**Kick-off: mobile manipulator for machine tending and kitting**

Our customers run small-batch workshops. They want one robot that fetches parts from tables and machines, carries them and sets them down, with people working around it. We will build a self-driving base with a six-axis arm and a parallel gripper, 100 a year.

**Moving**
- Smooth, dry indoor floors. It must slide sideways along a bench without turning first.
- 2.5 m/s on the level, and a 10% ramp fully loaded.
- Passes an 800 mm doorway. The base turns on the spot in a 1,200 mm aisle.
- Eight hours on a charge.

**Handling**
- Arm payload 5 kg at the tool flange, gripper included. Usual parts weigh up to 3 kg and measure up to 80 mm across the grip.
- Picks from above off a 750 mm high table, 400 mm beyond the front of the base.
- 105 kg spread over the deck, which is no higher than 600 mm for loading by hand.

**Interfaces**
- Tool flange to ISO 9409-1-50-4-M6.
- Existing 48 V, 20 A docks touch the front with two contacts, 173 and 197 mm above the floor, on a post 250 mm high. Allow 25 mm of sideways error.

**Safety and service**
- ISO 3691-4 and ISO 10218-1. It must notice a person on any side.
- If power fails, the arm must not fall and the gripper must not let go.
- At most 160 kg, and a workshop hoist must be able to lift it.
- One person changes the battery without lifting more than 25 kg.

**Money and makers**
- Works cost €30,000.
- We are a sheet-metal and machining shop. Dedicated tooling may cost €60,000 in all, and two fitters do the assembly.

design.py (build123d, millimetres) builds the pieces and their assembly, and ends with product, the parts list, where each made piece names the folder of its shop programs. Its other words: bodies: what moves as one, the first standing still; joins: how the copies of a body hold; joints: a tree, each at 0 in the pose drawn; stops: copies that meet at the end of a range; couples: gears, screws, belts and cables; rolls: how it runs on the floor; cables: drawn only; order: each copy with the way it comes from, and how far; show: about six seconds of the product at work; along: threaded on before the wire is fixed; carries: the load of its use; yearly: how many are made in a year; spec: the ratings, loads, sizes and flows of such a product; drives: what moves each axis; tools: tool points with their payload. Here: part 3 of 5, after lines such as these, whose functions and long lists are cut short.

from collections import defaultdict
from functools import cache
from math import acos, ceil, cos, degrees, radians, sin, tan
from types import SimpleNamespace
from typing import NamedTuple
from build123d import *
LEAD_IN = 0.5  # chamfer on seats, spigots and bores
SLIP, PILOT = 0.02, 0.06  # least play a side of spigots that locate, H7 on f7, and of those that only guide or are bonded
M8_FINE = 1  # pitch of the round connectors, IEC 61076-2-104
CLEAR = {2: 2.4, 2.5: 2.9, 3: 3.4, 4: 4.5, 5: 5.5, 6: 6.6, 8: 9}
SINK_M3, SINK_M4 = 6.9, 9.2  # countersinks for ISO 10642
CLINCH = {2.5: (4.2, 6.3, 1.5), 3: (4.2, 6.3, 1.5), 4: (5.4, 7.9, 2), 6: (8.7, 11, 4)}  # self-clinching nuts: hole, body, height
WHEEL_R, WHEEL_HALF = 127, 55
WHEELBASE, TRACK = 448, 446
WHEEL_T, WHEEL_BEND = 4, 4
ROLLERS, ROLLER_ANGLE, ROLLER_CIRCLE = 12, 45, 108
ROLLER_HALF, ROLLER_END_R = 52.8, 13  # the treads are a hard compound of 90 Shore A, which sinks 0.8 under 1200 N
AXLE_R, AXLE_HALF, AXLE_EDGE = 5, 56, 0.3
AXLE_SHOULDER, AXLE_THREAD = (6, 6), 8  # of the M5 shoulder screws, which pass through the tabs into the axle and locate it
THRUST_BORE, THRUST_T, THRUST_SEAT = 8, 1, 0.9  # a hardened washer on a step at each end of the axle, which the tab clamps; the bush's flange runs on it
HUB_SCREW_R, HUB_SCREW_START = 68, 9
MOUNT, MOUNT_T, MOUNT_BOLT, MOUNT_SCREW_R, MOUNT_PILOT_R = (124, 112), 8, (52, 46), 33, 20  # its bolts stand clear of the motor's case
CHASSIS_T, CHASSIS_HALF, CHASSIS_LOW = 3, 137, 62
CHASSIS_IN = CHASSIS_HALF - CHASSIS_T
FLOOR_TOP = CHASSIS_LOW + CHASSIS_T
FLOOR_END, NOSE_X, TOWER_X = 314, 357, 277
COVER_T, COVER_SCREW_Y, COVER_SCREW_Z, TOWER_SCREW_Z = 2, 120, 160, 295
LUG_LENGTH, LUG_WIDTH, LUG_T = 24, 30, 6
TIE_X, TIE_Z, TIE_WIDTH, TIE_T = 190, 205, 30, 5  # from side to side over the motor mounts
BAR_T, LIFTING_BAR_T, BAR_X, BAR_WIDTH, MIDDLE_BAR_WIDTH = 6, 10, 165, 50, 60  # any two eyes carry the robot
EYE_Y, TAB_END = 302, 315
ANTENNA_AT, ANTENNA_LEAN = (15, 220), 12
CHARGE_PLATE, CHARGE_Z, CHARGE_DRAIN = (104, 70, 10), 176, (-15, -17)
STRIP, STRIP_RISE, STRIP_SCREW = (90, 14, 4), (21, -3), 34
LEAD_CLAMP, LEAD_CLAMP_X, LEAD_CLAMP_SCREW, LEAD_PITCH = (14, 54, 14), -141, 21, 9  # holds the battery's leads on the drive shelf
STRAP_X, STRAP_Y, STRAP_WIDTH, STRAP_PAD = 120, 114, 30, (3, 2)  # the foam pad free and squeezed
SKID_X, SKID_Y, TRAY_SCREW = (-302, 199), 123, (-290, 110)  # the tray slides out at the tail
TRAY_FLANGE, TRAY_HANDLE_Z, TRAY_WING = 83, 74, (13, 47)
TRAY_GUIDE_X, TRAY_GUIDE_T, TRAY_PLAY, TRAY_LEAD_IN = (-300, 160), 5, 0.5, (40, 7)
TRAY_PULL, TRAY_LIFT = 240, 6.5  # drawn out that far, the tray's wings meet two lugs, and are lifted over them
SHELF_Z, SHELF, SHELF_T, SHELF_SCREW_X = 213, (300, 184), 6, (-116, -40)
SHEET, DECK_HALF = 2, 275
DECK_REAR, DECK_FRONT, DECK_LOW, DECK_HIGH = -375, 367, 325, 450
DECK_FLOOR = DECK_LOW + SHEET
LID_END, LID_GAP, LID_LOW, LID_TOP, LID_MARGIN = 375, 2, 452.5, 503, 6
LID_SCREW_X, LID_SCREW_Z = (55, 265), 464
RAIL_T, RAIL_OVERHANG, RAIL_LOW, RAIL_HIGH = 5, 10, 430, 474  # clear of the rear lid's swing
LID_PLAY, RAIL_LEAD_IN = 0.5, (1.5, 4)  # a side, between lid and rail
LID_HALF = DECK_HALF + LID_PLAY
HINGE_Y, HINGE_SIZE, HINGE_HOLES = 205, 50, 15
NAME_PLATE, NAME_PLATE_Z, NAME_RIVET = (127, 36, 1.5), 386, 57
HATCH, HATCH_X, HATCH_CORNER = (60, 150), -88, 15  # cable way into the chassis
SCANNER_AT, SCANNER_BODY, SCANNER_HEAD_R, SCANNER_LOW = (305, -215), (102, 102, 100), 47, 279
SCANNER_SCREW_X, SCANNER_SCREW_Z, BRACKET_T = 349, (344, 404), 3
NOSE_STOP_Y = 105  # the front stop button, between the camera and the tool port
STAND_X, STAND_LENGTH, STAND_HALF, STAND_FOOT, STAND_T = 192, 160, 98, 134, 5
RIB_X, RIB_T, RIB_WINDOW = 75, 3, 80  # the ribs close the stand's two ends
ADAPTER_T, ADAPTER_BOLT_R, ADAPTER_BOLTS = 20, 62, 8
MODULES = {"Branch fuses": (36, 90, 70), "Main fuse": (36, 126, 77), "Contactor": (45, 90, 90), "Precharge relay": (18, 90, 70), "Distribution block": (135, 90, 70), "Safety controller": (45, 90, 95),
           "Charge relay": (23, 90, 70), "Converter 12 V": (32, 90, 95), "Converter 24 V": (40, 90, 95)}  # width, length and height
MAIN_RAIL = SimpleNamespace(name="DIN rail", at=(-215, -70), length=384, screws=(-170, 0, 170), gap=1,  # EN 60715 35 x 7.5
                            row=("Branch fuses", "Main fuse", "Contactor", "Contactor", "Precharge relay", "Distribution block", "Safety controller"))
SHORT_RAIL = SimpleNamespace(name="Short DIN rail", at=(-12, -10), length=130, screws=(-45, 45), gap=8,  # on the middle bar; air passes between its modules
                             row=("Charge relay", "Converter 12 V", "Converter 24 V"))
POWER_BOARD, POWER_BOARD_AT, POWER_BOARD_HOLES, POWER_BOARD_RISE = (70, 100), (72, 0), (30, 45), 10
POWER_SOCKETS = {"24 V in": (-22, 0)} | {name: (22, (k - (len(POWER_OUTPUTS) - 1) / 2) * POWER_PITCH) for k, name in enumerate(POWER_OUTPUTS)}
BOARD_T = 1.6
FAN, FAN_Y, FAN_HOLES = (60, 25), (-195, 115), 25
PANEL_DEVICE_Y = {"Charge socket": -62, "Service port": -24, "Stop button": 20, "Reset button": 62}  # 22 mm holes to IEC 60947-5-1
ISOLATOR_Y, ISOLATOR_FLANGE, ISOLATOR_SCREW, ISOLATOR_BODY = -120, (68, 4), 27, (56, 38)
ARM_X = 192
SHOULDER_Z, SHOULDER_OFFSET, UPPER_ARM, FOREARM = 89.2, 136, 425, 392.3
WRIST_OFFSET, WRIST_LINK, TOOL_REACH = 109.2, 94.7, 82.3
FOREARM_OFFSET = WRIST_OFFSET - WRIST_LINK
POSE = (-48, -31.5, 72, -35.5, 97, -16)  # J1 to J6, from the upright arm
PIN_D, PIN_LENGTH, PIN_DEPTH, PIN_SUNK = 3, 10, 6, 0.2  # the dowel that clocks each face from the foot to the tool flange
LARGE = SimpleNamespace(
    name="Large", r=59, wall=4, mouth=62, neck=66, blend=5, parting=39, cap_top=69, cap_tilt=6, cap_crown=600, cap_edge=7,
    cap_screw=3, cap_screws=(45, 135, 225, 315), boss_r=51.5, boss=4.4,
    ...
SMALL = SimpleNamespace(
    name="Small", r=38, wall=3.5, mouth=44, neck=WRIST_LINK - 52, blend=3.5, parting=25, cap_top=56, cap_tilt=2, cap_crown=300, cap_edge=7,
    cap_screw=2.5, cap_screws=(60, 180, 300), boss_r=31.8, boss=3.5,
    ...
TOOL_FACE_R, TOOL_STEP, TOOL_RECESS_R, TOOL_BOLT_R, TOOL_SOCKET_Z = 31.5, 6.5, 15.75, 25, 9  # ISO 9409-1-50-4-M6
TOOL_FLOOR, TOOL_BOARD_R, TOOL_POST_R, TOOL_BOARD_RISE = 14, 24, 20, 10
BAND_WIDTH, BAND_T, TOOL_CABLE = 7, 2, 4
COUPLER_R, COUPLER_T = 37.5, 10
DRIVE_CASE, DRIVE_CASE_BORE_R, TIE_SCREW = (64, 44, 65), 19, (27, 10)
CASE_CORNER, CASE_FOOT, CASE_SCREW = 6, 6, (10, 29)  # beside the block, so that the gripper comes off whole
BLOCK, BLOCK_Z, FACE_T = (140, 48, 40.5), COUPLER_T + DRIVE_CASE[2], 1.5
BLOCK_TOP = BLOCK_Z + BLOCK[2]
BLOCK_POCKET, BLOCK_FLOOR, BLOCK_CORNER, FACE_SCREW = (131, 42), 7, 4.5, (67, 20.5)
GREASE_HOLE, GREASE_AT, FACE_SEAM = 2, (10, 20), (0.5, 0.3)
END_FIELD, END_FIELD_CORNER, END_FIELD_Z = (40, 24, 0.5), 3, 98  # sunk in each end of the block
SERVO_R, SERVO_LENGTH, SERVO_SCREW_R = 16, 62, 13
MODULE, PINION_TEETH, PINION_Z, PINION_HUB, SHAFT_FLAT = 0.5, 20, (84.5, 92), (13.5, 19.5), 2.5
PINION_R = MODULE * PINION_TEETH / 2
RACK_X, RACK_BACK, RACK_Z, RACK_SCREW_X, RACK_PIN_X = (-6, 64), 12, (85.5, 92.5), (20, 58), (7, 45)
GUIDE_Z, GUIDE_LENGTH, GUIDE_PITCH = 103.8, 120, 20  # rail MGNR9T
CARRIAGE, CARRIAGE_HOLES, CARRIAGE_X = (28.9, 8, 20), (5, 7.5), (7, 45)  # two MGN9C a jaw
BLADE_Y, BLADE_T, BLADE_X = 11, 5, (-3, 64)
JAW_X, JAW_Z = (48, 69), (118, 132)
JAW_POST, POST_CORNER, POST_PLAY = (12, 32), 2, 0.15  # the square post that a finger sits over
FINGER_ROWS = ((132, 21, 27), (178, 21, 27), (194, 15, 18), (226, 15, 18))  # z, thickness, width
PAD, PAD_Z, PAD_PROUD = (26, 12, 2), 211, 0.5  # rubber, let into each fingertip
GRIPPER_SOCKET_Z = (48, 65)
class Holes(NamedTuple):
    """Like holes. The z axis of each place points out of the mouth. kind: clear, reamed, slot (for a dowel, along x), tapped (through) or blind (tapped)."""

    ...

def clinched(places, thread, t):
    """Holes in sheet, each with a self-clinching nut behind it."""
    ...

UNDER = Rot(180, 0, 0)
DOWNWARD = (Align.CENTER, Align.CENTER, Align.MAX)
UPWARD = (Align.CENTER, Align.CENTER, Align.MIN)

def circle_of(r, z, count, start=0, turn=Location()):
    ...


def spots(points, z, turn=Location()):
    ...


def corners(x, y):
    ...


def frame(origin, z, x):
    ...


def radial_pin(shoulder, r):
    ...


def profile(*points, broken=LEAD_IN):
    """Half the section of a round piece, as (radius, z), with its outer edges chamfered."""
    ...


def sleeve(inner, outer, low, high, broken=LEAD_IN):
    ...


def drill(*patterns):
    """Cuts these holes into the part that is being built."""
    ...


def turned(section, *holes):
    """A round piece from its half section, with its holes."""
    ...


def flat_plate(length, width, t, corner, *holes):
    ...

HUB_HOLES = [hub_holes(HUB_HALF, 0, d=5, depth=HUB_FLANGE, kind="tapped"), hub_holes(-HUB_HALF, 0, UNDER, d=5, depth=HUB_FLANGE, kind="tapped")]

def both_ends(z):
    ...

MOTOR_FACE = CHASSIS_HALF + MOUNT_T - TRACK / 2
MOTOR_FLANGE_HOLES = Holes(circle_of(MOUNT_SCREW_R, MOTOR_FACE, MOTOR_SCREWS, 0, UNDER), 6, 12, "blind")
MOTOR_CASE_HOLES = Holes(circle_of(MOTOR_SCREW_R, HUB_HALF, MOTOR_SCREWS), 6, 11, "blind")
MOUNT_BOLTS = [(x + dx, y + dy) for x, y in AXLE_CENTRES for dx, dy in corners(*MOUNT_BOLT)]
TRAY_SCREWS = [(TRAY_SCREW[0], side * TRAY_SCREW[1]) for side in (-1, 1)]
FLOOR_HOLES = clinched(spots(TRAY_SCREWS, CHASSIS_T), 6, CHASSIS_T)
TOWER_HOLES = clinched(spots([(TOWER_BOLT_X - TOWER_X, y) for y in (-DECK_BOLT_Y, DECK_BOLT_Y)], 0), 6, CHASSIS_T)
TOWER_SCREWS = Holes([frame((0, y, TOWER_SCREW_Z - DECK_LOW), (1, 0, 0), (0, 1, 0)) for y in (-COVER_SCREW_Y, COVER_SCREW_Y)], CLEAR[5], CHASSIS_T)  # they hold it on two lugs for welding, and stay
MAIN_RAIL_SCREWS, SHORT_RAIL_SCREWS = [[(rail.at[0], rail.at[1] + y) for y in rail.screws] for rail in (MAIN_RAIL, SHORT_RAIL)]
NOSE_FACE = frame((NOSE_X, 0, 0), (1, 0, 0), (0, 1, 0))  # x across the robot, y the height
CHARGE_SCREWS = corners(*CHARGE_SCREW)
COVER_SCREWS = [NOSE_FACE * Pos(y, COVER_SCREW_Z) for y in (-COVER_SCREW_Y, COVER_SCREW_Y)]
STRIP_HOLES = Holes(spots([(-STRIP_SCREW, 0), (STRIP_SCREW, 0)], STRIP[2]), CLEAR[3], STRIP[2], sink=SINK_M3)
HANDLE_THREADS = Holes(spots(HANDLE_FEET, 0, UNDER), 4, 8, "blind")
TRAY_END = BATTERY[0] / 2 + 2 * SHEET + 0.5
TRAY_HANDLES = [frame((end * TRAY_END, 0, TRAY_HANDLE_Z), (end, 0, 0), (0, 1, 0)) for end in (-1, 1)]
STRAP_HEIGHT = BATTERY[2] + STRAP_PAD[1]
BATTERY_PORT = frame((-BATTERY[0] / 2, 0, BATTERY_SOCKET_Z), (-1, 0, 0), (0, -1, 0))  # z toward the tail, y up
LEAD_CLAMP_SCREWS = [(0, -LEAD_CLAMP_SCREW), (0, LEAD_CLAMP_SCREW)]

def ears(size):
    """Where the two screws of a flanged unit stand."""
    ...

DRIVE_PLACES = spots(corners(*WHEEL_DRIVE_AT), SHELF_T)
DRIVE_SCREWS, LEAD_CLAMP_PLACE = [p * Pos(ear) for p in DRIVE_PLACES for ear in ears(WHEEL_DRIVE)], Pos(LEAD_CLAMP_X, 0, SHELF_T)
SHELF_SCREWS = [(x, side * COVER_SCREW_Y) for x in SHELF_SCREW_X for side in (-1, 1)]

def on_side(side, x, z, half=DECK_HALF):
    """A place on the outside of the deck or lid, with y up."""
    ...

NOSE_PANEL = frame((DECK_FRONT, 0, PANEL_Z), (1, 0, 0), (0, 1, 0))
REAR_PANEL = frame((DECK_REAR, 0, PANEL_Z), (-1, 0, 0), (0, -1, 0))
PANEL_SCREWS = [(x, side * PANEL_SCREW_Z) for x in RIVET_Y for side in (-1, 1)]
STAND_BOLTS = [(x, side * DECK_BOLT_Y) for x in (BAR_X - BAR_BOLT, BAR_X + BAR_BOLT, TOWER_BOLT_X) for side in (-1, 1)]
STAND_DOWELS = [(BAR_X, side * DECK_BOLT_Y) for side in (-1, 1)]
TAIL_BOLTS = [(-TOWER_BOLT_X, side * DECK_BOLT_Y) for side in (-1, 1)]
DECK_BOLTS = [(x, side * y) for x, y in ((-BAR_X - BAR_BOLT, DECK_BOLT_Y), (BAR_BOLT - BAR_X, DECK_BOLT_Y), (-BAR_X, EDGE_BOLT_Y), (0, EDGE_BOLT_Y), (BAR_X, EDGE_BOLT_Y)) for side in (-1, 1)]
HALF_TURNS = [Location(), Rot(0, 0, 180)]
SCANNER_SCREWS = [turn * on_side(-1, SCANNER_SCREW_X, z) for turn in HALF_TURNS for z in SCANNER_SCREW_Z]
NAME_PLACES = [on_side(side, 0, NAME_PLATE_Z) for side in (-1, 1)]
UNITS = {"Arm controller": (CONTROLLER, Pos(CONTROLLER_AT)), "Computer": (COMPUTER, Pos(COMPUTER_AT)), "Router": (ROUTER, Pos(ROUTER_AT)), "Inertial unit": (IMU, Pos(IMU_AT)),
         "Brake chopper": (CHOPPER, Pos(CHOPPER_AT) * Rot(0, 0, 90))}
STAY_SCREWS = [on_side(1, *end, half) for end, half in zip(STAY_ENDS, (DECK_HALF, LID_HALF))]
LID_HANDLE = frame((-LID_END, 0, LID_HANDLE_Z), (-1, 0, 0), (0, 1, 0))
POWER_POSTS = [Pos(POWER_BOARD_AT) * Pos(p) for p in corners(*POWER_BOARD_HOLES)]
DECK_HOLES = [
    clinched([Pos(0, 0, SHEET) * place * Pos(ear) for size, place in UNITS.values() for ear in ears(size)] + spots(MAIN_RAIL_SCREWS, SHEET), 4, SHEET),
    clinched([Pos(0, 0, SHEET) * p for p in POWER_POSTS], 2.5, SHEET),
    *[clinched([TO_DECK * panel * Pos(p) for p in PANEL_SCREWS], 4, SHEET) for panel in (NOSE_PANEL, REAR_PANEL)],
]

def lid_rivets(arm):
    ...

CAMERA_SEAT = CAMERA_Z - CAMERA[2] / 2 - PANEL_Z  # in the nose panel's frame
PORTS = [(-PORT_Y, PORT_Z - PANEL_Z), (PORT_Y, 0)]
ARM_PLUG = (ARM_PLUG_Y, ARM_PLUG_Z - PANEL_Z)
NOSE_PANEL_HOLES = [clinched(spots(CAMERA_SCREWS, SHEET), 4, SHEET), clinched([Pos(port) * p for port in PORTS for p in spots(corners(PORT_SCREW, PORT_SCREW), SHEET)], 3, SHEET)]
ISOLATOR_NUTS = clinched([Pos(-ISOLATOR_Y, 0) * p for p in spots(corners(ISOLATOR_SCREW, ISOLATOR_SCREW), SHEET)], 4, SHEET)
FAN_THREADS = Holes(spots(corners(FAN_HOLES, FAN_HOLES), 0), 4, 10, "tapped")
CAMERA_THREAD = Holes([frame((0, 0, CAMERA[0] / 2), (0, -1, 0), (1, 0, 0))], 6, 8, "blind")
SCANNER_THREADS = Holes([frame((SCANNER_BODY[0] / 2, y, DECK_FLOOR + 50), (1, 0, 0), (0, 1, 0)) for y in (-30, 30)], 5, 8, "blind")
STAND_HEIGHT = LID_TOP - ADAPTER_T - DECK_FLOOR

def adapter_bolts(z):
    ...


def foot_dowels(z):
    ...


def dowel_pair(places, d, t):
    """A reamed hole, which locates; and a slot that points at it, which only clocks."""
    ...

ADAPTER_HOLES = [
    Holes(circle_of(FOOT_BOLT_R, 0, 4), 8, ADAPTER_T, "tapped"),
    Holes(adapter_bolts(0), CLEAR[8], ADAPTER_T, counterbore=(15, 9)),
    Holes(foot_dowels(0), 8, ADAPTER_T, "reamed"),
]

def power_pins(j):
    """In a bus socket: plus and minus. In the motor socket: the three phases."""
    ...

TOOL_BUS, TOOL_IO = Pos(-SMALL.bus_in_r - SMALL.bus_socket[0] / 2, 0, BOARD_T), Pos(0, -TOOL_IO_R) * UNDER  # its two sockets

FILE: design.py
def make_tool_board():
    with BuildPart() as board:
        Cylinder(TOOL_BOARD_R, BOARD_T, align=UPWARD)
        drill(Holes(circle_of(TOOL_POST_R, BOARD_T, 3), 2.7, BOARD_T), Holes([TOOL_BUS * Pos(pin) for pin in power_pins(SMALL)[0]], SMALL.bus_pin, BOARD_T))
    return board.part


def make_m8_socket():
    return turned(profile((0, -11), (4, -11), (4, 0), (5.5, 0), (5.5, 3), (4, 3), (4, 9), (0, 9), broken=0))


def cable_band(r, cables):
    """A rubber chain tie round a tube, with a loop on the -x side for the two tool cables."""
    with BuildPart() as band:
        with BuildSketch():
            Circle(r + BAND_T)
            with Locations((-r - cables / 2, 0)):
                RectangleRounded(cables + 2 * BAND_T, 2 * cables + 1 + 2 * BAND_T, cables / 2 + BAND_T - 0.1)
                Rectangle(cables + 0.8, 2 * cables + 1, mode=Mode.SUBTRACT)
            Circle(r, mode=Mode.SUBTRACT)
        extrude(amount=BAND_WIDTH / 2, both=True)
        with PolarLocations(r, 21, -150, 300, endpoint=True):
            Box(3 * BAND_T, 7, 2.4, rotation=(20, 0, 0), mode=Mode.SUBTRACT)
    return band.part


# ================================================================ gripper
TIE_SCREWS = corners(*TIE_SCREW)
COUPLER_HOLES = [Holes(circle_of(TOOL_BOLT_R, COUPLER_T, 4, 45), CLEAR[6], COUPLER_T, counterbore=(11, 6.5)), Holes(circle_of(TOOL_BOLT_R, COUPLER_T, 1, 90), 6 + 2 * SLIP, COUPLER_T, "slot"),
                 Holes(spots(corners(*CASE_SCREW), COUPLER_T), 4, COUPLER_T, "tapped")]


def make_gripper_coupler():
    pilot, spigot = TOOL_RECESS_R - SLIP, DRIVE_CASE_BORE_R - 2 * PILOT
    return turned(profile((0, -4), (pilot, -4), (pilot, 0), (COUPLER_R, 0), (COUPLER_R, COUPLER_T), (spigot, COUPLER_T), (spigot, COUPLER_T + 2), (0, COUPLER_T + 2)), *COUPLER_HOLES)


GRIPPER_SOCKETS = [frame((DRIVE_CASE[0] / 2, 0, z - COUPLER_T), (1, 0, 0), (0, 1, 0)) for z in GRIPPER_SOCKET_Z]
DRIVE_CASE_HOLES = [Holes(spots(TIE_SCREWS, DRIVE_CASE[2]), 4, 11, "blind"), Holes(spots(corners(*CASE_SCREW), 0, UNDER), CLEAR[4], CASE_FOOT),
                    Holes(GRIPPER_SOCKETS, 8, DRIVE_CASE[0] / 2 - DRIVE_CASE_BORE_R + 1, "tapped", fine=M8_FINE)]


def make_gripper_case():
    with BuildPart() as case:
        add(flat_plate(*DRIVE_CASE, CASE_CORNER))
        Cylinder(COUPLER_R, CASE_FOOT, align=UPWARD)
        drill(Holes(spots([(0, 0)], DRIVE_CASE[2]), 2 * DRIVE_CASE_BORE_R, DRIVE_CASE[2]), *DRIVE_CASE_HOLES)
    return case.part


GUIDE_SCREW_X = range((GUIDE_PITCH - GUIDE_LENGTH) // 2, GUIDE_LENGTH // 2, GUIDE_PITCH)
GUIDE_SCREWS = [turn * frame((x, -BLOCK[1] / 2, GUIDE_Z - BLOCK_Z), (0, -1, 0), (1, 0, 0)) for turn in HALF_TURNS for x in GUIDE_SCREW_X]
BLOCK_HOLES = [
    Holes(spots(TIE_SCREWS, BLOCK_FLOOR), CLEAR[4], BLOCK_FLOOR, counterbore=(8, 4.2)),
    Holes(circle_of(SERVO_SCREW_R, BLOCK_FLOOR, 4, 45), CLEAR[3], BLOCK_FLOOR, sink=SINK_M3),
    Holes(spots([(0, 0)], BLOCK_FLOOR), 16, BLOCK_FLOOR, "reamed"),
    Holes(spots(corners(*FACE_SCREW), BLOCK[2]), 2.5, 6, "blind"),
    Holes(GUIDE_SCREWS, CLEAR[4], (BLOCK[1] - BLOCK_POCKET[1]) / 2, sink=SINK_M4),
    Holes([frame((BLOCK[0] / 2, 0, PINION_Z[0] + sum(PINION_HUB) / 2 - BLOCK_Z), (1, 0, 0), (0, 1, 0))], 6, (BLOCK[0] - BLOCK_POCKET[0]) / 2),  # the driver's way to the pinion's set screw
]


def make_gripper_block():
    with BuildPart() as block:
        add(flat_plate(*BLOCK, 1))
        with BuildSketch(Plane.XY.offset(BLOCK_FLOOR)):
            RectangleRounded(*BLOCK_POCKET, BLOCK_CORNER)
        extrude(amount=BLOCK[2], mode=Mode.SUBTRACT)
        with BuildSketch(*[Plane(turn * frame((BLOCK[0] / 2, 0, END_FIELD_Z - BLOCK_Z), (1, 0, 0), (0, 1, 0))) for turn in HALF_TURNS]):
            RectangleRounded(*END_FIELD[:2], END_FIELD_CORNER)
        extrude(amount=-END_FIELD[2], mode=Mode.SUBTRACT)
        drill(*BLOCK_HOLES)
    return block.part


def gripper_face_blank():
    with BuildPart() as face:
        add(flat_plate(*BLOCK[:2], FACE_T, 1, Holes(spots(corners(*FACE_SCREW), FACE_T), CLEAR[2.5], FACE_T), Holes(spots(corners(*GREASE_AT), FACE_T), GREASE_HOLE, FACE_T)))
        with Locations(*[turn * Pos(BLADE_X[1] / 2 - 0.25, BLADE_T / 2 - BLADE_Y) for turn in HALF_TURNS]):
            Box(BLADE_X[1] + 0.5, BLADE_T + 0.6, 2 * FACE_T + 1, mode=Mode.SUBTRACT)
    return face.part


def make_gripper_face():
    with BuildPart() as face:
        add(gripper_face_blank())
        with Locations((0, 0, FACE_T)):
            Box(FACE_SEAM[0], BLOCK[1], FACE_SEAM[1], align=DOWNWARD, mode=Mode.SUBTRACT)
    return face.part


SERVO_HOLES = Holes(circle_of(SERVO_SCREW_R, 0, 4, 45), 3, 6, "blind")


def make_servo_case():
    return turned(profile((0, -SERVO_LENGTH), (SERVO_R, -SERVO_LENGTH), (SERVO_R, 0), (8 - SLIP, 0), (8 - SLIP, 2), (3.05, 2), (3.05, -6), (5.05, -6), (5.05, -10), (0, -10)), SERVO_HOLES)


def make_servo_shaft():
    r, tip = 3 - SLIP, PINION_Z[0] + PINION_HUB[1] - BLOCK_Z
    with BuildPart() as shaft:
        revolve(profile((0, -9.97), (5, -9.97), (5, -6.03), (r, -6.03), (r, tip), (0, tip)), Axis.Z)
        with Locations((SHAFT_FLAT, 0, tip)):
            Box(r, 2 * r, 8, align=(Align.MIN, Align.CENTER, Align.MAX), mode=Mode.SUBTRACT)
    return shaft.part


PRESSURE_ANGLE, BACKLASH = 20, 0.05
SET_SCREW_HOLE = Holes([frame((PINION_R + MODULE, 0, sum(PINION_HUB) / 2), (1, 0, 0), (0, 1, 0))], 3, 3.2, "tapped")


def make_pinion():
    base, root, tip = PINION_R * cos(radians(PRESSURE_ANGLE)), PINION_R - 1.25 * MODULE, PINION_R + MODULE
    width = PINION_Z[1] - PINION_Z[0]

    def unrolled(r):
        """The involute's polar angle at that radius."""
        pressure = acos(base / r)
        return degrees(tan(pressure) - pressure)

    half_gap = 90 / PINION_TEETH + degrees(BACKLASH / 2 / PINION_R) - unrolled(PINION_R)
    flank = [Vector(r, 0).rotate(Axis.Z, half_gap + unrolled(r)) for r in (base, (base + PINION_R) / 2, PINION_R, PINION_R + MODULE / 2, tip + 0.05)]
    with BuildSketch() as gap:
        with BuildLine():
            Spline(*flank)
            Line(flank[0], Vector(root, 0).rotate(Axis.Z, half_gap))
            mirror(about=Plane.XZ)
            for r, angle in ((root, half_gap), (tip + 0.05, half_gap + unrolled(tip + 0.05))):
                CenterArc((0, 0), r, -angle, 2 * angle)
        make_face()
    with BuildPart() as pinion:
        with BuildSketch():
            Circle(tip)
            Circle(3, mode=Mode.SUBTRACT)
            with PolarLocations(0, PINION_TEETH):
                add(gap.sketch, mode=Mode.SUBTRACT)
        extrude(amount=width)
        revolve(profile((3, width), (root - 0.1, width), (root - 0.1, PINION_HUB[0]), (tip, PINION_HUB[0]), (tip, PINION_HUB[1]), (3, PINION_HUB[1]), broken=0), Axis.Z)
        drill(SET_SCREW_HOLE)
    return pinion.part


TOOTH_PITCH = radians(180) * MODULE
RACK_GAPS = range(-3, 34)  # gaps lie half a pitch off x = 0, where the pinion has its gap
RACK_SCREWS, RACK_PINS = [spots([(x, BLADE_T / 2 - BLADE_Y) for x in row], RACK_Z[1]) for row in (RACK_SCREW_X, RACK_PIN_X)]  # the two pins set the rack's distance from the pinion
RACK_HOLES = [Holes(RACK_SCREWS, CLEAR[2.5], RACK_Z[1] - RACK_Z[0]), *dowel_pair(RACK_PINS, 2, RACK_Z[1] - RACK_Z[0])]


def make_rack():
    half = lambda depth: TOOTH_PITCH / 4 + BACKLASH / 2 - depth * tan(radians(PRESSURE_ANGLE))
    with BuildPart() as rack:
        with BuildSketch(Plane.XY.offset(RACK_Z[0])):
            with Locations((RACK_X[0], -RACK_BACK)):
                Rectangle(RACK_X[1] - RACK_X[0], RACK_BACK - PINION_R + MODULE, align=Align.MIN)
            with Locations(*[((k + 0.5) * TOOTH_PITCH, -PINION_R) for k in RACK_GAPS]):
                Polygon((half(-MODULE), MODULE), (-half(-MODULE), MODULE), (-half(1.25 * MODULE), -1.25 * MODULE), (half(1.25 * MODULE), -1.25 * MODULE), mode=Mode.SUBTRACT)
        extrude(amount=RACK_Z[1] - RACK_Z[0])
        drill(*RACK_HOLES)
    return rack.part


def toward_wall(x, y, z):
    return frame((x, y, z), (0, -1, 0), (1, 0, 0))


def from_wall(x, y, z):
    return frame((x, y, z), (0, 1, 0), (1, 0, 0))


WALL_Y = -BLOCK_POCKET[1] / 2
GUIDE_THREADS = Holes([toward_wall(x, WALL_Y, GUIDE_Z) for x in GUIDE_SCREW_X], 4, 6.5, "tapped")
CARRIAGE_THREADS = Holes([from_wall(x, -BLADE_Y, GUIDE_Z + z) for x, z in corners(*CARRIAGE_HOLES)], 3, 4, "tapped")
GUIDE_SECTION = [(0, 4.5), (3.5, 4.5), (4.5, 3.6), (5.5, 4.5), (6.5, 4.5)]  # from the wall, and half its width


def guide_section(play):
    with BuildSketch(Plane.YZ) as section:
        side = [(WALL_Y + y + play * (y > 6), z + play) for y, z in GUIDE_SECTION]
        Polygon(*[(y, GUIDE_Z - z) for y, z in side], *[(y, GUIDE_Z + z) for y, z in side[::-1]])
    return section.sketch


def make_guide_rail():
    with BuildPart() as rail:
        extrude(guide_section(0), GUIDE_LENGTH / 2, both=True)
        drill(GUIDE_THREADS)
    return rail.part


def make_guide_carriage():
    with BuildPart() as carriage:
        with Locations((0, -BLADE_Y - CARRIAGE[1] / 2, GUIDE_Z)):
            Box(*CARRIAGE)
        extrude(guide_section(0.03), CARRIAGE[0], both=True, mode=Mode.SUBTRACT)
        drill(CARRIAGE_THREADS)
    return carriage.part


JAW_SCREWS = [toward_wall(x, -BLADE_Y, JAW_Z[1] - 4) for x in (JAW_X[0] + 4, BLADE_X[1] - 4)]
FINGER_SCREW = frame((JAW_X[1], 0, JAW_Z[1] + JAW_POST[1] - 6), (1, 0, 0), (0, 1, 0))
FINGER_WALL = (JAW_X[1] - JAW_X[0] - JAW_POST[0]) / 2
BLADE_HOLES = [Holes([Pos(x, 0) * p * Pos(0, 0, BLADE_T) for x in CARRIAGE_X for p in CARRIAGE_THREADS.places], CLEAR[3], BLADE_T, sink=SINK_M3), Holes(JAW_SCREWS, CLEAR[3], BLADE_T, sink=SINK_M3),
               Holes([p * UNDER for p in RACK_SCREWS], 2.5, 6, "blind"), Holes([p * UNDER for p in RACK_PINS], 2, 5, "reamed")]

JAW_HOLES = [Holes([p * Pos(0, 0, -BLADE_T) for p in JAW_SCREWS], 3, 8.5, "blind"), Holes([FINGER_SCREW * Pos(0, 0, -FINGER_WALL)], 3, JAW_POST[0], "tapped")]


def make_jaw_blade():
    low, shoulder = RACK_Z[1], BLOCK_TOP - 0.3
    with BuildPart() as blade:
        with BuildSketch(Plane.XZ.offset(BLADE_Y - BLADE_T)):
            Polygon((BLADE_X[0], low), (BLADE_X[1], low), (BLADE_X[1], JAW_Z[1]), (JAW_X[0], JAW_Z[1]), (JAW_X[0], shoulder), (BLADE_X[0], shoulder))
        extrude(amount=BLADE_T)
        drill(*BLADE_HOLES)
    return blade.part


def make_base_jaw():
    """Its shoulder bears on the blade's edge, and with the two screws takes the finger's moment."""
    with BuildPart() as jaw:
        with Locations((JAW_X[0], -BLADE_Y, JAW_Z[0])):
            Box(JAW_X[1] - JAW_X[0], 2 * BLADE_Y, JAW_Z[1] - JAW_Z[0], align=Align.MIN)
            Box(BLADE_X[1] - JAW_X[0], BLADE_T, JAW_Z[1] - JAW_Z[0], align=Align.MIN, mode=Mode.SUBTRACT)
        with BuildSketch(Plane.XY.offset(JAW_Z[1])):
            with Locations((sum(JAW_X) / 2, 0)):
                RectangleRounded(JAW_POST[0], JAW_POST[0], POST_CORNER)
        extrude(amount=JAW_POST[1])
        drill(*JAW_HOLES)
    return jaw.part


PAD_SEAT = frame((JAW_X[0] + PAD[2], 0, PAD_Z), (-1, 0, 0), (0, 0, 1))


def make_finger_pad():
    return flat_plate(*PAD, 2)


def make_finger():
    socket_side = JAW_POST[0] + 2 * POST_PLAY
    with BuildPart() as finger:
        for z, thickness, width in FINGER_ROWS:
            with BuildSketch(Plane.XY.offset(z)):
                with Locations((JAW_X[0] + (PAD_PROUD + thickness) / 2, 0)):
                    RectangleRounded(thickness - PAD_PROUD, width, 2)
        loft(ruled=True)
        with BuildSketch(Plane.XY.offset(JAW_Z[1])):
            with Locations((sum(JAW_X) / 2, 0)):
                RectangleRounded(socket_side, socket_side, POST_CORNER)
        extrude(amount=JAW_POST[1] + 1, mode=Mode.SUBTRACT)
        with BuildSketch(Plane(PAD_SEAT)):
            RectangleRounded(PAD[0] + 2 * POST_PLAY, PAD[1] + 2 * POST_PLAY, 2)
        extrude(amount=PAD[2], mode=Mode.SUBTRACT)
        drill(Holes([FINGER_SCREW], CLEAR[3], FINGER_WALL))
    return finger.part


# ================================================================ standard parts
SOCKET_KEY = {2: 1.5, 2.5: 2, 3: 2.5, 4: 3, 5: 4, 6: 5, 8: 6}
SOCKET_HEAD = {2: 3.8, 2.5: 4.5, 3: 5.5, 4: 7, 5: 8.5, 6: 10, 8: 13}
BUTTON_HEAD = {2.5: 4.7, 3: 5.7, 4: 7.6, 5: 9.5, 6: 10.5}


def screw(head, d, length, key, top):
    with BuildPart() as piece:
        revolve(profile((0, -length), (0.38 * d, -length), (d / 2, 0.12 * d - length), *head, (0, top), broken=0), Axis.Z)
        with BuildSketch(Plane.XY.offset(top)):
            RegularPolygon(key / 2, 6, major_radius=False)
        extrude(amount=-0.4 * d, mode=Mode.SUBTRACT)
    return piece.part


def socket_screw(d, length):
    r = SOCKET_HEAD[d] / 2
    return screw([(d / 2, 0), (r, 0), (r, 0.9 * d), (r - 0.1 * d, d)], d, length, SOCKET_KEY[d], d)


def button_screw(d, length):
    r, high = BUTTON_HEAD[d] / 2, 0.55 * d
    return screw([(d / 2, 0), (r, 0), (r, 0.15 * high), (0.8 * r, 0.62 * high), (0.45 * r, high)], d, length, 0.6 * d, high)


def shoulder_screw(d, length):
    r, high, (shoulder, plain) = BUTTON_HEAD[d] / 2, 0.55 * d, AXLE_SHOULDER
    shank = [(d / 2, -plain), (shoulder / 2 - 0.3, -plain), (shoulder / 2 - SLIP, 0.3 - plain), (shoulder / 2 - SLIP, 0)]
    return screw([*shank, (r, 0), (r, 0.15 * high), (0.8 * r, 0.62 * high), (0.45 * r, high)], d, length, 0.6 * d, high)


def sunk_screw(d, length):
    return screw([(d / 2, -0.62 * d), (1.12 * d, 0)], d, length, (d + 1) / 2, 0)


def set_screw(d, length):
    return screw([(d / 2, 0)], d, length, d / 2, 0)


def nut(d, across, high):
    with BuildPart() as piece:
        with BuildSketch():
            RegularPolygon(across / 2, 6, major_radius=False)
            Circle(d / 2, mode=Mode.SUBTRACT)
        extrude(amount=high)
    return piece.part


def clinch_nut(d):
    hole, body, high = CLINCH[d]
    return turned(profile((d / 2, -0.9), (hole / 2, -0.9), (hole / 2, 0), (body / 2, 0), (body / 2, high), (d / 2, high), broken=0))


def stud(d, length):
    return turned(profile((0, 0), (d / 2, 0), (d / 2, length - 0.12 * d), (0.38 * d, length), (0, length), broken=0))


def rivet(grip):
    with BuildPart() as piece:
        with BuildSketch(Plane.XZ):
            with BuildLine():
                Polyline((3.5, 0), (2, 0), (2, -grip), (3.5, -grip))
                TangentArc((0, -grip - 2.4), (3.5, -grip), tangent=(1, 0))
                TangentArc((0, 2.4), (3.5, 0), tangent=(1, 0))
                Line((0, 2.4), (0, -grip - 2.4))
            make_face()
        revolve(axis=Axis.Z)
    return piece.part


def dowel(d, length):
    return turned(sleeve(0, d / 2 + 0.006, 0, length, broken=min(LEAD_IN, d / 10)))


def standoff(length):
    with BuildPart() as post:
        with BuildSketch():
            RegularPolygon(2.25, 6, major_radius=False)
        extrude(amount=length)
        Cylinder(1.25, 5, align=DOWNWARD)
        drill(Holes(spots([(0, 0)], length), 2.5, 6, "tapped"))
    return post.part


# ================================================================ where each copy stands, what holds it, and when it goes in
PLACES, BODIES = defaultdict(list), defaultdict(list, base=[])
JOINS, JOINTS, COUPLES, DRIVES, STOPS, CABLES, TREADS = [], [], [], [], [], [], {}
WORLD = Location()


def point(place, *at):
    return [round(v, 4) for v in (place * Pos(*at or (0, 0, 0))).position]


def way(place, *direction):
    return [round(v, 6) for v in ((place * Pos(*direction or (0, 0, 1))).position - place.position).normalized()]


def put(piece, body, place):
    PLACES[piece].append(place)
    BODIES[body].append(name := f"{piece}-{len(PLACES[piece])}")
    return name


def step(names, direction=None, travel=0):
    return {"put": [names] if isinstance(names, str) else names} | ({"from": list(direction), "travel": travel} if direction else {})


def built_aside(name, steps, direction=None, travel=0):
    return [{"group": name, "steps": steps}, step(f"@{name}", direction, travel)]


def fasten(piece, body, places, brought=()):
    """Screws or rivets, each driven along its own axis; parallel ones share a step. brought: the moves that take them out of a closed room."""
    rows, travel = defaultdict(list), float(piece.rpartition("x")[2]) + 4
    for place in places:
        rows[tuple(round(v, 4) + 0 for v in way(place))].append((put(piece, body, place), way(place)))
    steps = [step([name for name, _ in row], row[0][1], travel) for row in rows.values()]
    return [{"put": s["put"], "path": [[travel * v for v in s["from"]], *map(list, brought)]} for s in steps] if brought else steps


def join(kind, first, *others):
    JOINS.extend([first, other, kind] for other in others)


def hinge(name, on, moves, place, **more):
    JOINTS.append({"name": name, "type": "hinge", "on": on, "moves": moves, "at": point(place), "axis": way(place)} | more)


def lifted(places, base, by=0):
    return [base * p * Pos(0, 0, by) for p in places]


def with_nuts(piece, place, *patterns):
    """A sheet piece and the steps that press its nuts in from behind."""
    sheet = put(piece, "base", place)
    steps = [step(sheet)]
    for h in patterns:
        seats = [p * UNDER for p in lifted(h.places, place, -h.depth)]
        nuts = [put(f"Clinch nut M{h.nut}", "base", p) for p in seats]
        join("press", sheet, *nuts)
        steps.append(step(nuts, way(seats[0]), 6))
    return sheet, steps


def upright(y):
    """For a plate that stands along the chassis, with its z = 0 face at y."""
    return Pos(0, y, 0) * Rot(90, 0, 0)


def weld_chassis():
    floor, steps = with_nuts("Chassis floor", Pos(0, 0, CHASSIS_LOW), FLOOR_HOLES)
    sides = []
    for s in (-1, 1):
        outer_face = spots(MOUNT_BOLTS, CHASSIS_T) if s < 0 else spots(MOUNT_BOLTS, 0, UNDER)
        side, pressed = with_nuts("Chassis side", upright(s * CHASSIS_HALF + CHASSIS_T * (s < 0)), clinched(outer_face, 6, CHASSIS_T))
        y = s * (CHASSIS_IN - LUG_LENGTH / 2)
        behind = (NOSE_X - COVER_T, COVER_SCREW_Z), (TOWER_X - CHASSIS_T, TOWER_SCREW_Z)
        lugs = [put("Lug", "base", frame((end * (x - LUG_T), y, z), (end, 0, 0), (0, 0, -s * end))) for x, z in behind for end in (-1, 1)]
        hold_down, home_stop = (SKID_X[1] - LUG_WIDTH / 2, FLOOR_TOP + SHEET + 0.5), (SKID_X[1] + LUG_WIDTH / 2, FLOOR_TOP)  # of the battery tray's front
        pull_stop = (TRAY_END - SHEET - TRAY_PULL - LUG_WIDTH / 2, FLOOR_TOP + TRAY_WING[0])
        lugs += [put("Lug", "base", frame((x, y, z), (0, 0, 1), (s, 0, 0))) for x, z in [(x, SHELF_Z - LUG_T) for x in SHELF_SCREW_X] + [hold_down, pull_stop]]
        on_floor = [put("Lug", "base", frame((home_stop[0], y, home_stop[1]), (0, 0, 1), (s, 0, 0))), put("Tray guide", "base", frame((0, s * CHASSIS_IN, FLOOR_TOP + TRAY_GUIDE_T / 2), (0, 0, -s), (1, 0, 0)))]
        join("weld", side, floor, *lugs)  # MIG fillets
        join("weld", floor, *on_floor)
        steps += [step(on_floor, (0, 0, 1), 20), *built_aside(f"chassis side {len(sides) + 1}", pressed + [step(lugs, (0, -s, 0), 30)], (0, s, 0), 60)]
        sides.append(side)
    ties = [put("Cross tie", "base", Pos(x, 0, TIE_Z)) for x in (-TIE_X, TIE_X)]
    ends = [with_nuts("Tower end", turn * Pos(TOWER_X, 0, DECK_LOW), TOWER_HOLES) for turn in HALF_TURNS]
    bars = [put("Lifting bar", "base", Pos(x, 0, DECK_LOW)) for x in (-BAR_X, BAR_X)] + [put("Middle bar", "base", Pos(0, 0, DECK_LOW))]
    for side in sides:
        join("weld", side, *ties, *[end for end, _ in ends], *bars)
    steps.append(step(ties, (0, 0, 1), 130))
    steps += [s for end, pressed in ends for s in built_aside(end.lower(), pressed, (0, 0, 1), 90)]
    return steps + fasten("Black screw M5x8", "base", [p for turn in HALF_TURNS for p in lifted(TOWER_SCREWS.places, turn * Pos(TOWER_X, 0, DECK_LOW))]) + [step(bars, (0, 0, 1), 90)]


WHEELS = {"front right": (1, -1, 1, 9), "rear right": (-1, -1, -1, 16), "front left": (1, 1, -1, 20), "rear left": (-1, 1, 1, 9)}  # end, side, hand, angle


def axle_frame(end, side):
    return frame((end * WHEELBASE / 2, side * TRACK / 2, WHEEL_R), (0, side, 0), (1, 0, 0))


def fit_wheel_motors():
    steps = []
    for name, (end, side, hand, angle) in WHEELS.items():
        axle = axle_frame(end, side)
        motor = [put("Wheel motor stator", "base", axle), put("Wheel motor case", name, axle * Rot(0, 0, angle + hand * (HUB_SCREW_START + 180 / ROLLERS)))]
        mount = axle * Pos(0, 0, MOTOR_FACE - MOUNT_T)
        unit = [step(motor), step(put("Motor mount", "base", mount), way(axle * UNDER), 40), *fasten("Socket screw M6x16", "base", lifted(MOTOR_FLANGE_HOLES.places, axle, MOUNT_T))]
        steps += built_aside(f"{name} motor", unit, way(axle), 40) + fasten("Button screw M6x16", "base", lifted(spots(corners(*MOUNT_BOLT), MOUNT_T), mount))
        JOINTS.append({"name": name, "type": "hinge", "on": "base", "moves": name, "at": point(axle), "axis": [0, 1, 0]})
        DRIVES.append({"joint": name, "by": motor, "rated": 21, "peak": 45, "speed": 1356, "brake": True})
    return steps


AXLE_SCREW = f"Shoulder screw M5x{AXLE_SHOULDER[1] + AXLE_THREAD}"


def fit_wheel(name):
    end, side, hand, angle = WHEELS[name]
    wheel, kind = axle_frame(end, side) * Rot(0, 0, angle), "Right" if hand > 0 else "Left"
    hub = wheel * Rot(0, 0, hand * HUB_SCREW_START)
    steps = [step(put("Wheel hub", name, hub)), step(put(f"{kind} outer plate", name, wheel), way(wheel), 40), step(put(f"{kind} inner plate", name, wheel * UNDER), way(wheel * UNDER), 40)]
    steps += fasten("Button screw M5x12", name, lifted([p for h in HUB_HOLES for p in h.places], hub, WHEEL_T))
    TREADS[name] = []
    for k, place in enumerate(circle_of(ROLLER_CIRCLE, 0, ROLLERS, 0, Rot(hand * ROLLER_ANGLE, 0, 0)), 1):
        at, roller = wheel * place, f"{name} roller {k}"
        core, tread = put("Roller core", roller, at), put("Roller tread", roller, at)
        ends = lifted(both_ends(ROLLER_HALF), at)
        bushes = [put("Roller bush", roller, place) for place in ends]
        join("overmould", tread, core)
        join("press", core, *bushes)
        axle, washers = put("Roller axle", name, at), [put("Thrust washer", name, p) for p in lifted(both_ends(AXLE_HALF - THRUST_T), at)]
        join("press", axle, *washers)
        unit = [step(core), step(tread, way(at), 120), *[step(b, way(p), 16) for b, p in zip(bushes, ends)], step(axle, way(at), 120), *[step(w, way(p), 4) for w, p in zip(washers, ends)]]
        steps += built_aside(roller, unit, way(at, 1, 0, 0), 50) + fasten(AXLE_SCREW, name, lifted(both_ends(AXLE_HALF), at, WHEEL_T))
        hinge(roller, name, roller, at)
        TREADS[name].append(tread)
    return built_aside(f"{name} wheel", steps, way(wheel), 130) + fasten("Button screw M6x12", name, lifted(MOTOR_CASE_HOLES.places, hub * Rot(0, 0, hand * 180 / ROLLERS), WHEEL_T))


BATTERY_PLACE, SHELF_PLACE = Pos(0, 0, FLOOR_TOP + SHEET), Pos(0, 0, SHELF_Z)
CHARGE_PLACE = NOSE_FACE * Pos(0, CHARGE_Z)


def fit_handle(place):
    return [step(put("Handle", "base", place), way(place), 15), *fasten("Button screw M4x8", "base", lifted(HANDLE_THREADS.places, place, SHEET))]


def fill_chassis():
    tray, studs = put("Battery tray", "base", Pos(0, 0, FLOOR_TOP)), [put("Stud M5x10", "base", p) for p in spots(corners(STRAP_X, STRAP_Y), FLOOR_TOP)]
    join("press", tray, *studs)
    pack = [step(tray), step(studs, (0, 0, -1), 14), *[s for p in TRAY_HANDLES for s in fit_handle(Pos(0, 0, FLOOR_TOP) * p)], step(put("Battery", "base", BATTERY_PLACE), (0, 0, 1), 90)]
    for x in (-STRAP_X, STRAP_X):
        strap, pad = put("Battery strap", "base", BATTERY_PLACE * Pos(x, 0)), put("Strap pad", "base", BATTERY_PLACE * Pos(x, 0, STRAP_HEIGHT - STRAP_PAD[0]))
        join("glue", strap, pad)
        pack += built_aside(strap.lower(), [step(strap), step(pad, (0, 0, -1), 140)], (0, 0, 1), 140)
    pack.append(step([put("Nut M5", "base", p) for p in spots(corners(STRAP_X, STRAP_Y), FLOOR_TOP + 2 * SHEET)], (0, 0, 1), 12))
    over = LUG_WIDTH + 2 * SHEET
    way_out = [[1 - TRAY_PULL, 0, 0], [0, 0, TRAY_LIFT], [-over, 0, 0], [0, 0, -TRAY_LIFT], [-380, 0, 0]]
    steps = [{"group": "battery", "steps": pack}, {"put": ["@battery"], "path": way_out}] + fasten("Button screw M6x10", "base", spots(TRAY_SCREWS, FLOOR_TOP + SHEET))
    shelf = [step(put("Drive shelf", "base", SHELF_PLACE)), step([put("Wheel drive", "base", SHELF_PLACE * p) for p in DRIVE_PLACES], (0, 0, 1), 20)]
    clamp = SHELF_PLACE * LEAD_CLAMP_PLACE
    shelf += [*fasten("Button screw M4x8", "base", lifted(DRIVE_SCREWS, SHELF_PLACE, SHEET)), step(put("Lead clamp", "base", clamp), (0, 0, 1), 20)]
    shelf += fasten("Button screw M4x20", "base", lifted(spots(LEAD_CLAMP_SCREWS, LEAD_CLAMP[2]), clamp))
    steps += built_aside("drive shelf", shelf, (-1, 0, 0), 540) + fasten("Button screw M5x12", "base", spots(SHELF_SCREWS, SHELF_Z + SHELF_T))
    plug = put("Battery plug", "base", BATTERY_PLACE * BATTERY_PORT)
    join("snap", "Battery-1", plug)
    steps.append(step(plug, (-1, 0, 0), 170))
    for s in (-1, 1):
        socket = frame((ANTENNA_AT[0], s * CHASSIS_HALF, ANTENNA_AT[1]), (0, s, 0), (-s, 0, 0)) * Rot(0, 0, -s * ANTENNA_LEAN)
        steps += [step(put("Antenna", "base", socket), way(socket), 20), step(put("Antenna nut", "base", socket * Pos(0, 0, -CHASSIS_T) * UNDER), way(socket * UNDER), 10)]
    return steps


def close_chassis():
    cover, bushes = put("Nose cover", "base", WORLD), [put("Lead bush", "base", CHARGE_PLACE * Pos(0, y, -COVER_T) * UNDER) for y in STRIP_RISE]
    join("press", cover, *bushes)
    nose = [step(cover), step(put("Charging plate", "base", CHARGE_PLACE), (1, 0, 0), 15), step(bushes, (-1, 0, 0), 15)]
    nose += fasten("Button screw M3x8", "base", lifted(spots(CHARGE_SCREWS, -COVER_T, UNDER), CHARGE_PLACE))
    strips = lifted(spots([(0, y) for y in STRIP_RISE], CHARGE_PLATE[2]), CHARGE_PLACE)
    nose += [step([put("Charging strip", "base", p) for p in strips], (1, 0, 0), 15), *fasten("Sunk screw M3x10", "base", [s * p for s in strips for p in STRIP_HOLES.places])]
    steps = built_aside("nose", nose, (1, 0, 0), 90) + [step(put("Tail cover", "base", HALF_TURNS[1]), (-1, 0, 0), 90)]
    steps += fasten("Black screw M5x8", "base", [turn * p for turn in HALF_TURNS for p in COVER_SCREWS])
    return steps + [step([put("Eye bolt", "base", p) for p in spots(corners(BAR_X, EYE_Y), DECK_LOW)], (0, 0, 1), 20)]


ON_DECK = Pos(0, 0, DECK_FLOOR)
POWER_BOARD_PLACE = ON_DECK * Pos(*POWER_BOARD_AT, POWER_BOARD_RISE)
ARM_BASE = Pos(ARM_X, 0, LID_TOP)


def rail_row(rail):
    """Each module of a rail, with its x and y. The row stands in the rail's middle."""
    pitches = [MODULES[name][0] + rail.gap for name in rail.row]
    return [(name, rail.at[0], rail.at[1] + sum(pitches[:k]) + (pitches[k] - sum(pitches)) / 2) for k, name in enumerate(rail.row)]


def fit_rail(rail, screw, screws):
    piece, modules = put(rail.name, "base", ON_DECK * Pos(rail.at)), [put(name, "base", ON_DECK * Pos(x, y)) for name, x, y in rail_row(rail)]
    join("snap", piece, *modules)
    return [step(piece, (0, 0, 1), 180), *fasten(screw, "base", spots(screws, DECK_FLOOR + 1)), step(modules, (0, 0, 1), 180)]


def fit_deck():
    box, steps = with_nuts("Deck box", Pos(0, 0, DECK_LOW), *DECK_HOLES)
    for s in (-1, 1):
        rails = [put("Lid rail", "base", on_side(s, end * sum(LID_SCREW_X) / 2, (RAIL_LOW + RAIL_HIGH) / 2) * Pos(0, 0, -SHEET - RAIL_T)) for end in (-1, 1)]
        join("weld", box, *rails)  # stitch fillets
        steps.append(step(rails, (0, 0, 1), 40))
    for side in NAME_PLACES:
        steps += [step(put("Name plate", "base", side), way(side), 10), *fasten("Rivet 4x3.5", "base", lifted(spots([(-NAME_RIVET, 0), (NAME_RIVET, 0)], NAME_PLATE[2]), side))]
    steps.append({"put": [put("Hatch trim", "base", Pos(HATCH_X, 0, DECK_LOW))], "in_place": "opened"})
    steps = built_aside("deck box", steps, (0, 0, 1), 60) + fasten("Button screw M6x8", "base", spots(DECK_BOLTS, DECK_FLOOR)) + fasten("Button screw M6x10", "base", spots(TAIL_BOLTS, DECK_FLOOR))
    for k, turn in enumerate(HALF_TURNS):
        at = turn * Pos(SCANNER_AT)
        unit = [step(put("Scanner", "base", at)), step(put("Scanner bracket", "base", at), way(at, 1, 0, 0), 30), *fasten("Button screw M5x8", "base", lifted(SCANNER_THREADS.places, at, BRACKET_T))]
        steps += [{"group": f"scanner {k + 1}", "steps": unit}, {"put": [f"@scanner {k + 1}"], "path": [[0, 0, 230]]}]
        steps += fasten("Black screw M3x5", "base", SCANNER_SCREWS[2 * k:2 * k + 2])
    steps += [step([put(name, "base", ON_DECK * place) for name, (_, place) in UNITS.items()], (0, 0, 1), 180)]
    steps += fasten("Button screw M4x8", "base", [ON_DECK * place * p for size, place in UNITS.values() for p in spots(ears(size), SHEET)])
    steps += fit_rail(MAIN_RAIL, "Button screw M4x6", MAIN_RAIL_SCREWS) + fit_rail(SHORT_RAIL, "Button screw M4x10", SHORT_RAIL_SCREWS)
    board, sockets = put("Power board", "base", POWER_BOARD_PLACE), [put("Power socket", "base", POWER_BOARD_PLACE * p) for p in spots(POWER_SOCKETS.values(), BOARD_T)]
    join("solder", board, *sockets)
    steps += fasten("Standoff M2.5x10", "base", lifted(POWER_POSTS, ON_DECK)) + built_aside("power board", [step(board), step(sockets, (0, 0, 1), 10)], (0, 0, 1), 170)
    steps += fasten("Socket screw M2.5x6", "base", lifted(POWER_POSTS, ON_DECK, POWER_BOARD_RISE + BOARD_T))
    stand_at = ON_DECK * Pos(STAND_X, 0)
    hat, ribs = put("Arm stand", "base", stand_at), [put("Stand rib", "base", stand_at * turn * frame((RIB_X - RIB_T / 2, 0, 0), (1, 0, 0), (0, 1, 0))) for turn in HALF_TURNS]
    adapter, pins = put("Arm adapter", "base", ARM_BASE), [put("Dowel 8x32", "base", ARM_BASE * p) for p in foot_dowels(-ADAPTER_T - STAND_T - 1)]
    foot_pins = [put("Dowel 6x12", "base", p) for p in spots(STAND_DOWELS, DECK_FLOOR + STAND_T - 12)]
    join("weld", hat, *ribs)
    join("press", adapter, *pins)
    join("press", "Lifting bar-2", *foot_pins)
    stand = [step(hat), step(ribs, (0, 0, -1), 160), step(adapter, (0, 0, 1), 30), step(pins, (0, 0, 1), 40), *fasten("Socket screw M8x25", "base", lifted(ADAPTER_HOLES[1].places, ARM_BASE, -9))]
    stand.append(step([put("Nut M8", "base", stand_at * p * UNDER) for p in adapter_bolts(STAND_HEIGHT - STAND_T)], (0, 0, -1), 160))
    steps += [step(foot_pins, (0, 0, 1), 20), *built_aside("arm stand", stand, (0, 0, 1), 180)]
    return steps + fasten("Socket screw M6x16", "base", spots(STAND_BOLTS, DECK_FLOOR + STAND_T))


CAMERA_PLACE = NOSE_PANEL * Pos(0, CAMERA_SEAT, SHEET)
TOOL_PORT, ARM_PORT = NOSE_PANEL * Pos(*PORTS[1], SHEET), NOSE_PANEL * Pos(*ARM_PLUG, SHEET)
ISOLATOR_PLACE = REAR_PANEL * Pos(-ISOLATOR_Y, 0, SHEET)


def fit_panels():
    out = way(NOSE_PANEL)
    _, nose = with_nuts("Nose panel", NOSE_PANEL, *NOSE_PANEL_HOLES)
    nose += [step(put("Camera bracket", "base", CAMERA_PLACE), out, 15), *fasten("Black screw M4x8", "base", lifted(NOSE_PANEL_HOLES[0].places, NOSE_PANEL, SHEET))]
    nose += [step(put("Camera", "base", CAMERA_PLACE * Pos(0, 0, 1)), out, 50), *fasten("Black socket screw M6x8", "base", lifted(CAMERA_THREAD.places, CAMERA_PLACE * Pos(0, 0, 1), SHEET))]
    nose += [step([put("Port blank", "base", NOSE_PANEL * Pos(*PORTS[0], SHEET)), put("Tool port", "base", TOOL_PORT)], out, 25), *fasten("Button screw M3x6", "base", lifted(NOSE_PANEL_HOLES[1].places, NOSE_PANEL, SHEET))]
    nose += [step(put("Arm plug", "base", ARM_PORT), out, 25), step(put("Panel nut", "base", NOSE_PANEL * Pos(ARM_PLUG) * UNDER), way(NOSE_PANEL * UNDER), 20)]
    stop = NOSE_PANEL * Pos(NOSE_STOP_Y, 0)
    nose += [step(put("Stop button", "base", stop * Pos(0, 0, SHEET)), out, 60), step(put("Panel nut", "base", stop * UNDER), way(stop * UNDER), 60)]
    _, rear = with_nuts("Rear panel", REAR_PANEL, ISOLATOR_NUTS)
    devices, fans = {name: REAR_PANEL * Pos(-y, 0) for name, y in PANEL_DEVICE_Y.items()}, [REAR_PANEL * Pos(-y, 0) for y in FAN_Y]
    rear += [step(put("Isolator", "base", ISOLATOR_PLACE), way(REAR_PANEL), 60), *fasten("Button screw M4x10", "base", lifted(ISOLATOR_NUTS.places, REAR_PANEL, ISOLATOR_FLANGE[1]))]
    rear += [step([put(name, "base", p * Pos(0, 0, SHEET)) for name, p in devices.items()], way(REAR_PANEL), 60), step([put("Panel nut", "base", p * UNDER) for p in devices.values()], out, 60)]
    rear += [step([put("Fan", "base", p) for p in fans], out, 20), *fasten("Button screw M4x10", "base", [p for fan in fans for p in lifted(FAN_THREADS.places, fan, SHEET)])]
    steps = built_aside("nose panel", nose, out, 60) + built_aside("rear panel", rear, way(REAR_PANEL), 70)
    return steps + fasten("Button screw M4x8", "base", [panel * p for panel in (NOSE_PANEL, REAR_PANEL) for p in spots(PANEL_SCREWS, SHEET)])


def fit_lids():
    top, steps, riveted = Pos(0, 0, LID_TOP - SHEET), [], []
    for name, turn in zip(("Front", "Rear"), HALF_TURNS):
        grid, hinges = lid_rivets(name == "Front")
        sheet, rivets = put(f"{name} lid top", "base", turn * top), fasten("Rivet 4x4", "base", lifted(spots(grid, LID_TOP), turn))
        JOINS.extend([rivet, sheet, "stake"] for rivet in rivets[0]["put"])
        one = [step(put(f"{name} lid", "base", turn * top)), step(sheet, (0, 0, 1), 15), *rivets, *(fit_handle(LID_HANDLE) if name == "Rear" else [])]
        steps += built_aside(f"{name.lower()} lid", one, *((way(turn, 1, 0, 0), 30) if steps else ()))
        riveted += lifted(spots(hinges, LID_TOP + SHEET), turn)
    steps += [step([put("Lid hinge", "base", Pos(0, side * HINGE_Y, LID_TOP)) for side in (-1, 1)], (0, 0, 1), 15), *fasten("Rivet 4x6", "base", riveted)]
    stay = [{"put": [put("Lid stay", "base", WORLD)], "path": [[0, -RAIL_T - LID_PLAY, 0], [0, 0, 100]]}, *fasten("Black screw M5x8", "base", STAY_SCREWS[:1])]
    screws = [on_side(s, end * x, LID_SCREW_Z, LID_HALF) for s in (-1, 1) for end in (-1, 1) for x in LID_SCREW_X]
    return stay + built_aside("lids", steps, (0, 0, 1), 80) + fasten("Black screw M5x8", "base", screws + STAY_SCREWS[1:])


# The links' frames: z along the link, y along the shoulder's axis
SHOULDER = ARM_BASE * Rot(0, 0, POSE[0])
UPPER = SHOULDER * Pos(0, 0, SHOULDER_Z) * Rot(0, POSE[1], 0)
LOWER = UPPER * Pos(0, 0, UPPER_ARM) * Rot(0, POSE[2], 0)
WRIST_1 = LOWER * Pos(0, 0, FOREARM) * Rot(0, POSE[3], 0)
WRIST_2 = WRIST_1 * Pos(0, -WRIST_OFFSET, 0) * Rot(0, 0, POSE[4])
TOOL = WRIST_2 * Pos(0, 0, WRIST_LINK) * Rot(0, POSE[5], 0) * frame((0, -TOOL_REACH, 0), (0, -1, 0), (1, 0, 0))
UPPER_LINE, LOWER_LINE = UPPER * Pos(0, -SHOULDER_OFFSET, 0), LOWER * Pos(0, -FOREARM_OFFSET, 0)
LINKS = ("base", "shoulder", "upper arm", "forearm", "wrist 1", "wrist 2", "tool")
HOUSINGS = (
    SHOULDER * frame((0, 0, SHOULDER_Z), (0, 0, 1), (0, -1, 0)),
    UPPER_LINE * frame((0, 0, 0), (0, -1, 0), (0, 0, 1)),
    UPPER_LINE * frame((0, 0, UPPER_ARM), (0, -1, 0), (0, 0, -1)),
    LOWER_LINE * frame((0, 0, FOREARM), (0, 1, 0), (0, 0, -1)),
    WRIST_1 * frame((0, -WRIST_OFFSET, 0), (0, 0, -1), (0, 1, 0)),
    WRIST_2 * frame((0, 0, WRIST_LINK), (0, 1, 0), (0, 0, -1)),
)

# name, size, housing, the link that carries the housing, the link on the output, the x of the spigot in its cup, the sense of its angle about z
ARM = (
    ("J1 base", LARGE, "Base housing", 1, 0, (1, 0, 0), 1),
    ("J2 shoulder", LARGE, "Arm housing", 2, 1, way(HOUSINGS[0]), -1),
    ("J3 elbow", LARGE, "Arm housing", 2, 3, way(LOWER), -1),
    ("J4 wrist 1", SMALL, "Wrist housing", 3, 4, way(HOUSINGS[4]), 1),
    ("J5 wrist 2", SMALL, "Wrist housing", 4, 5, way(HOUSINGS[5]), -1),
    ("J6 wrist 3", SMALL, "Wrist housing", 5, 6, way(TOOL, 1, 0, 0), 1),
)
OUTPUTS = [frame(at.position, way(at), joint[5]) for at, joint in zip(HOUSINGS, ARM)]


def press_pin(piece, body, mouth, out):
    """A clocking pin in its hole, standing so far out of the mouth."""
    pin = put(f"Dowel {PIN_D}x{PIN_LENGTH}", body, mouth * Pos(0, 0, out - PIN_LENGTH))
    join("press", piece, pin)
    return step(pin, way(mouth), PIN_LENGTH + 4)


def pin_spigot(piece, body, shoulder, j):
    return press_pin(piece, body, radial_pin(shoulder, j.spigot_r), j.lip_r - j.spigot_r - PIN_SUNK)
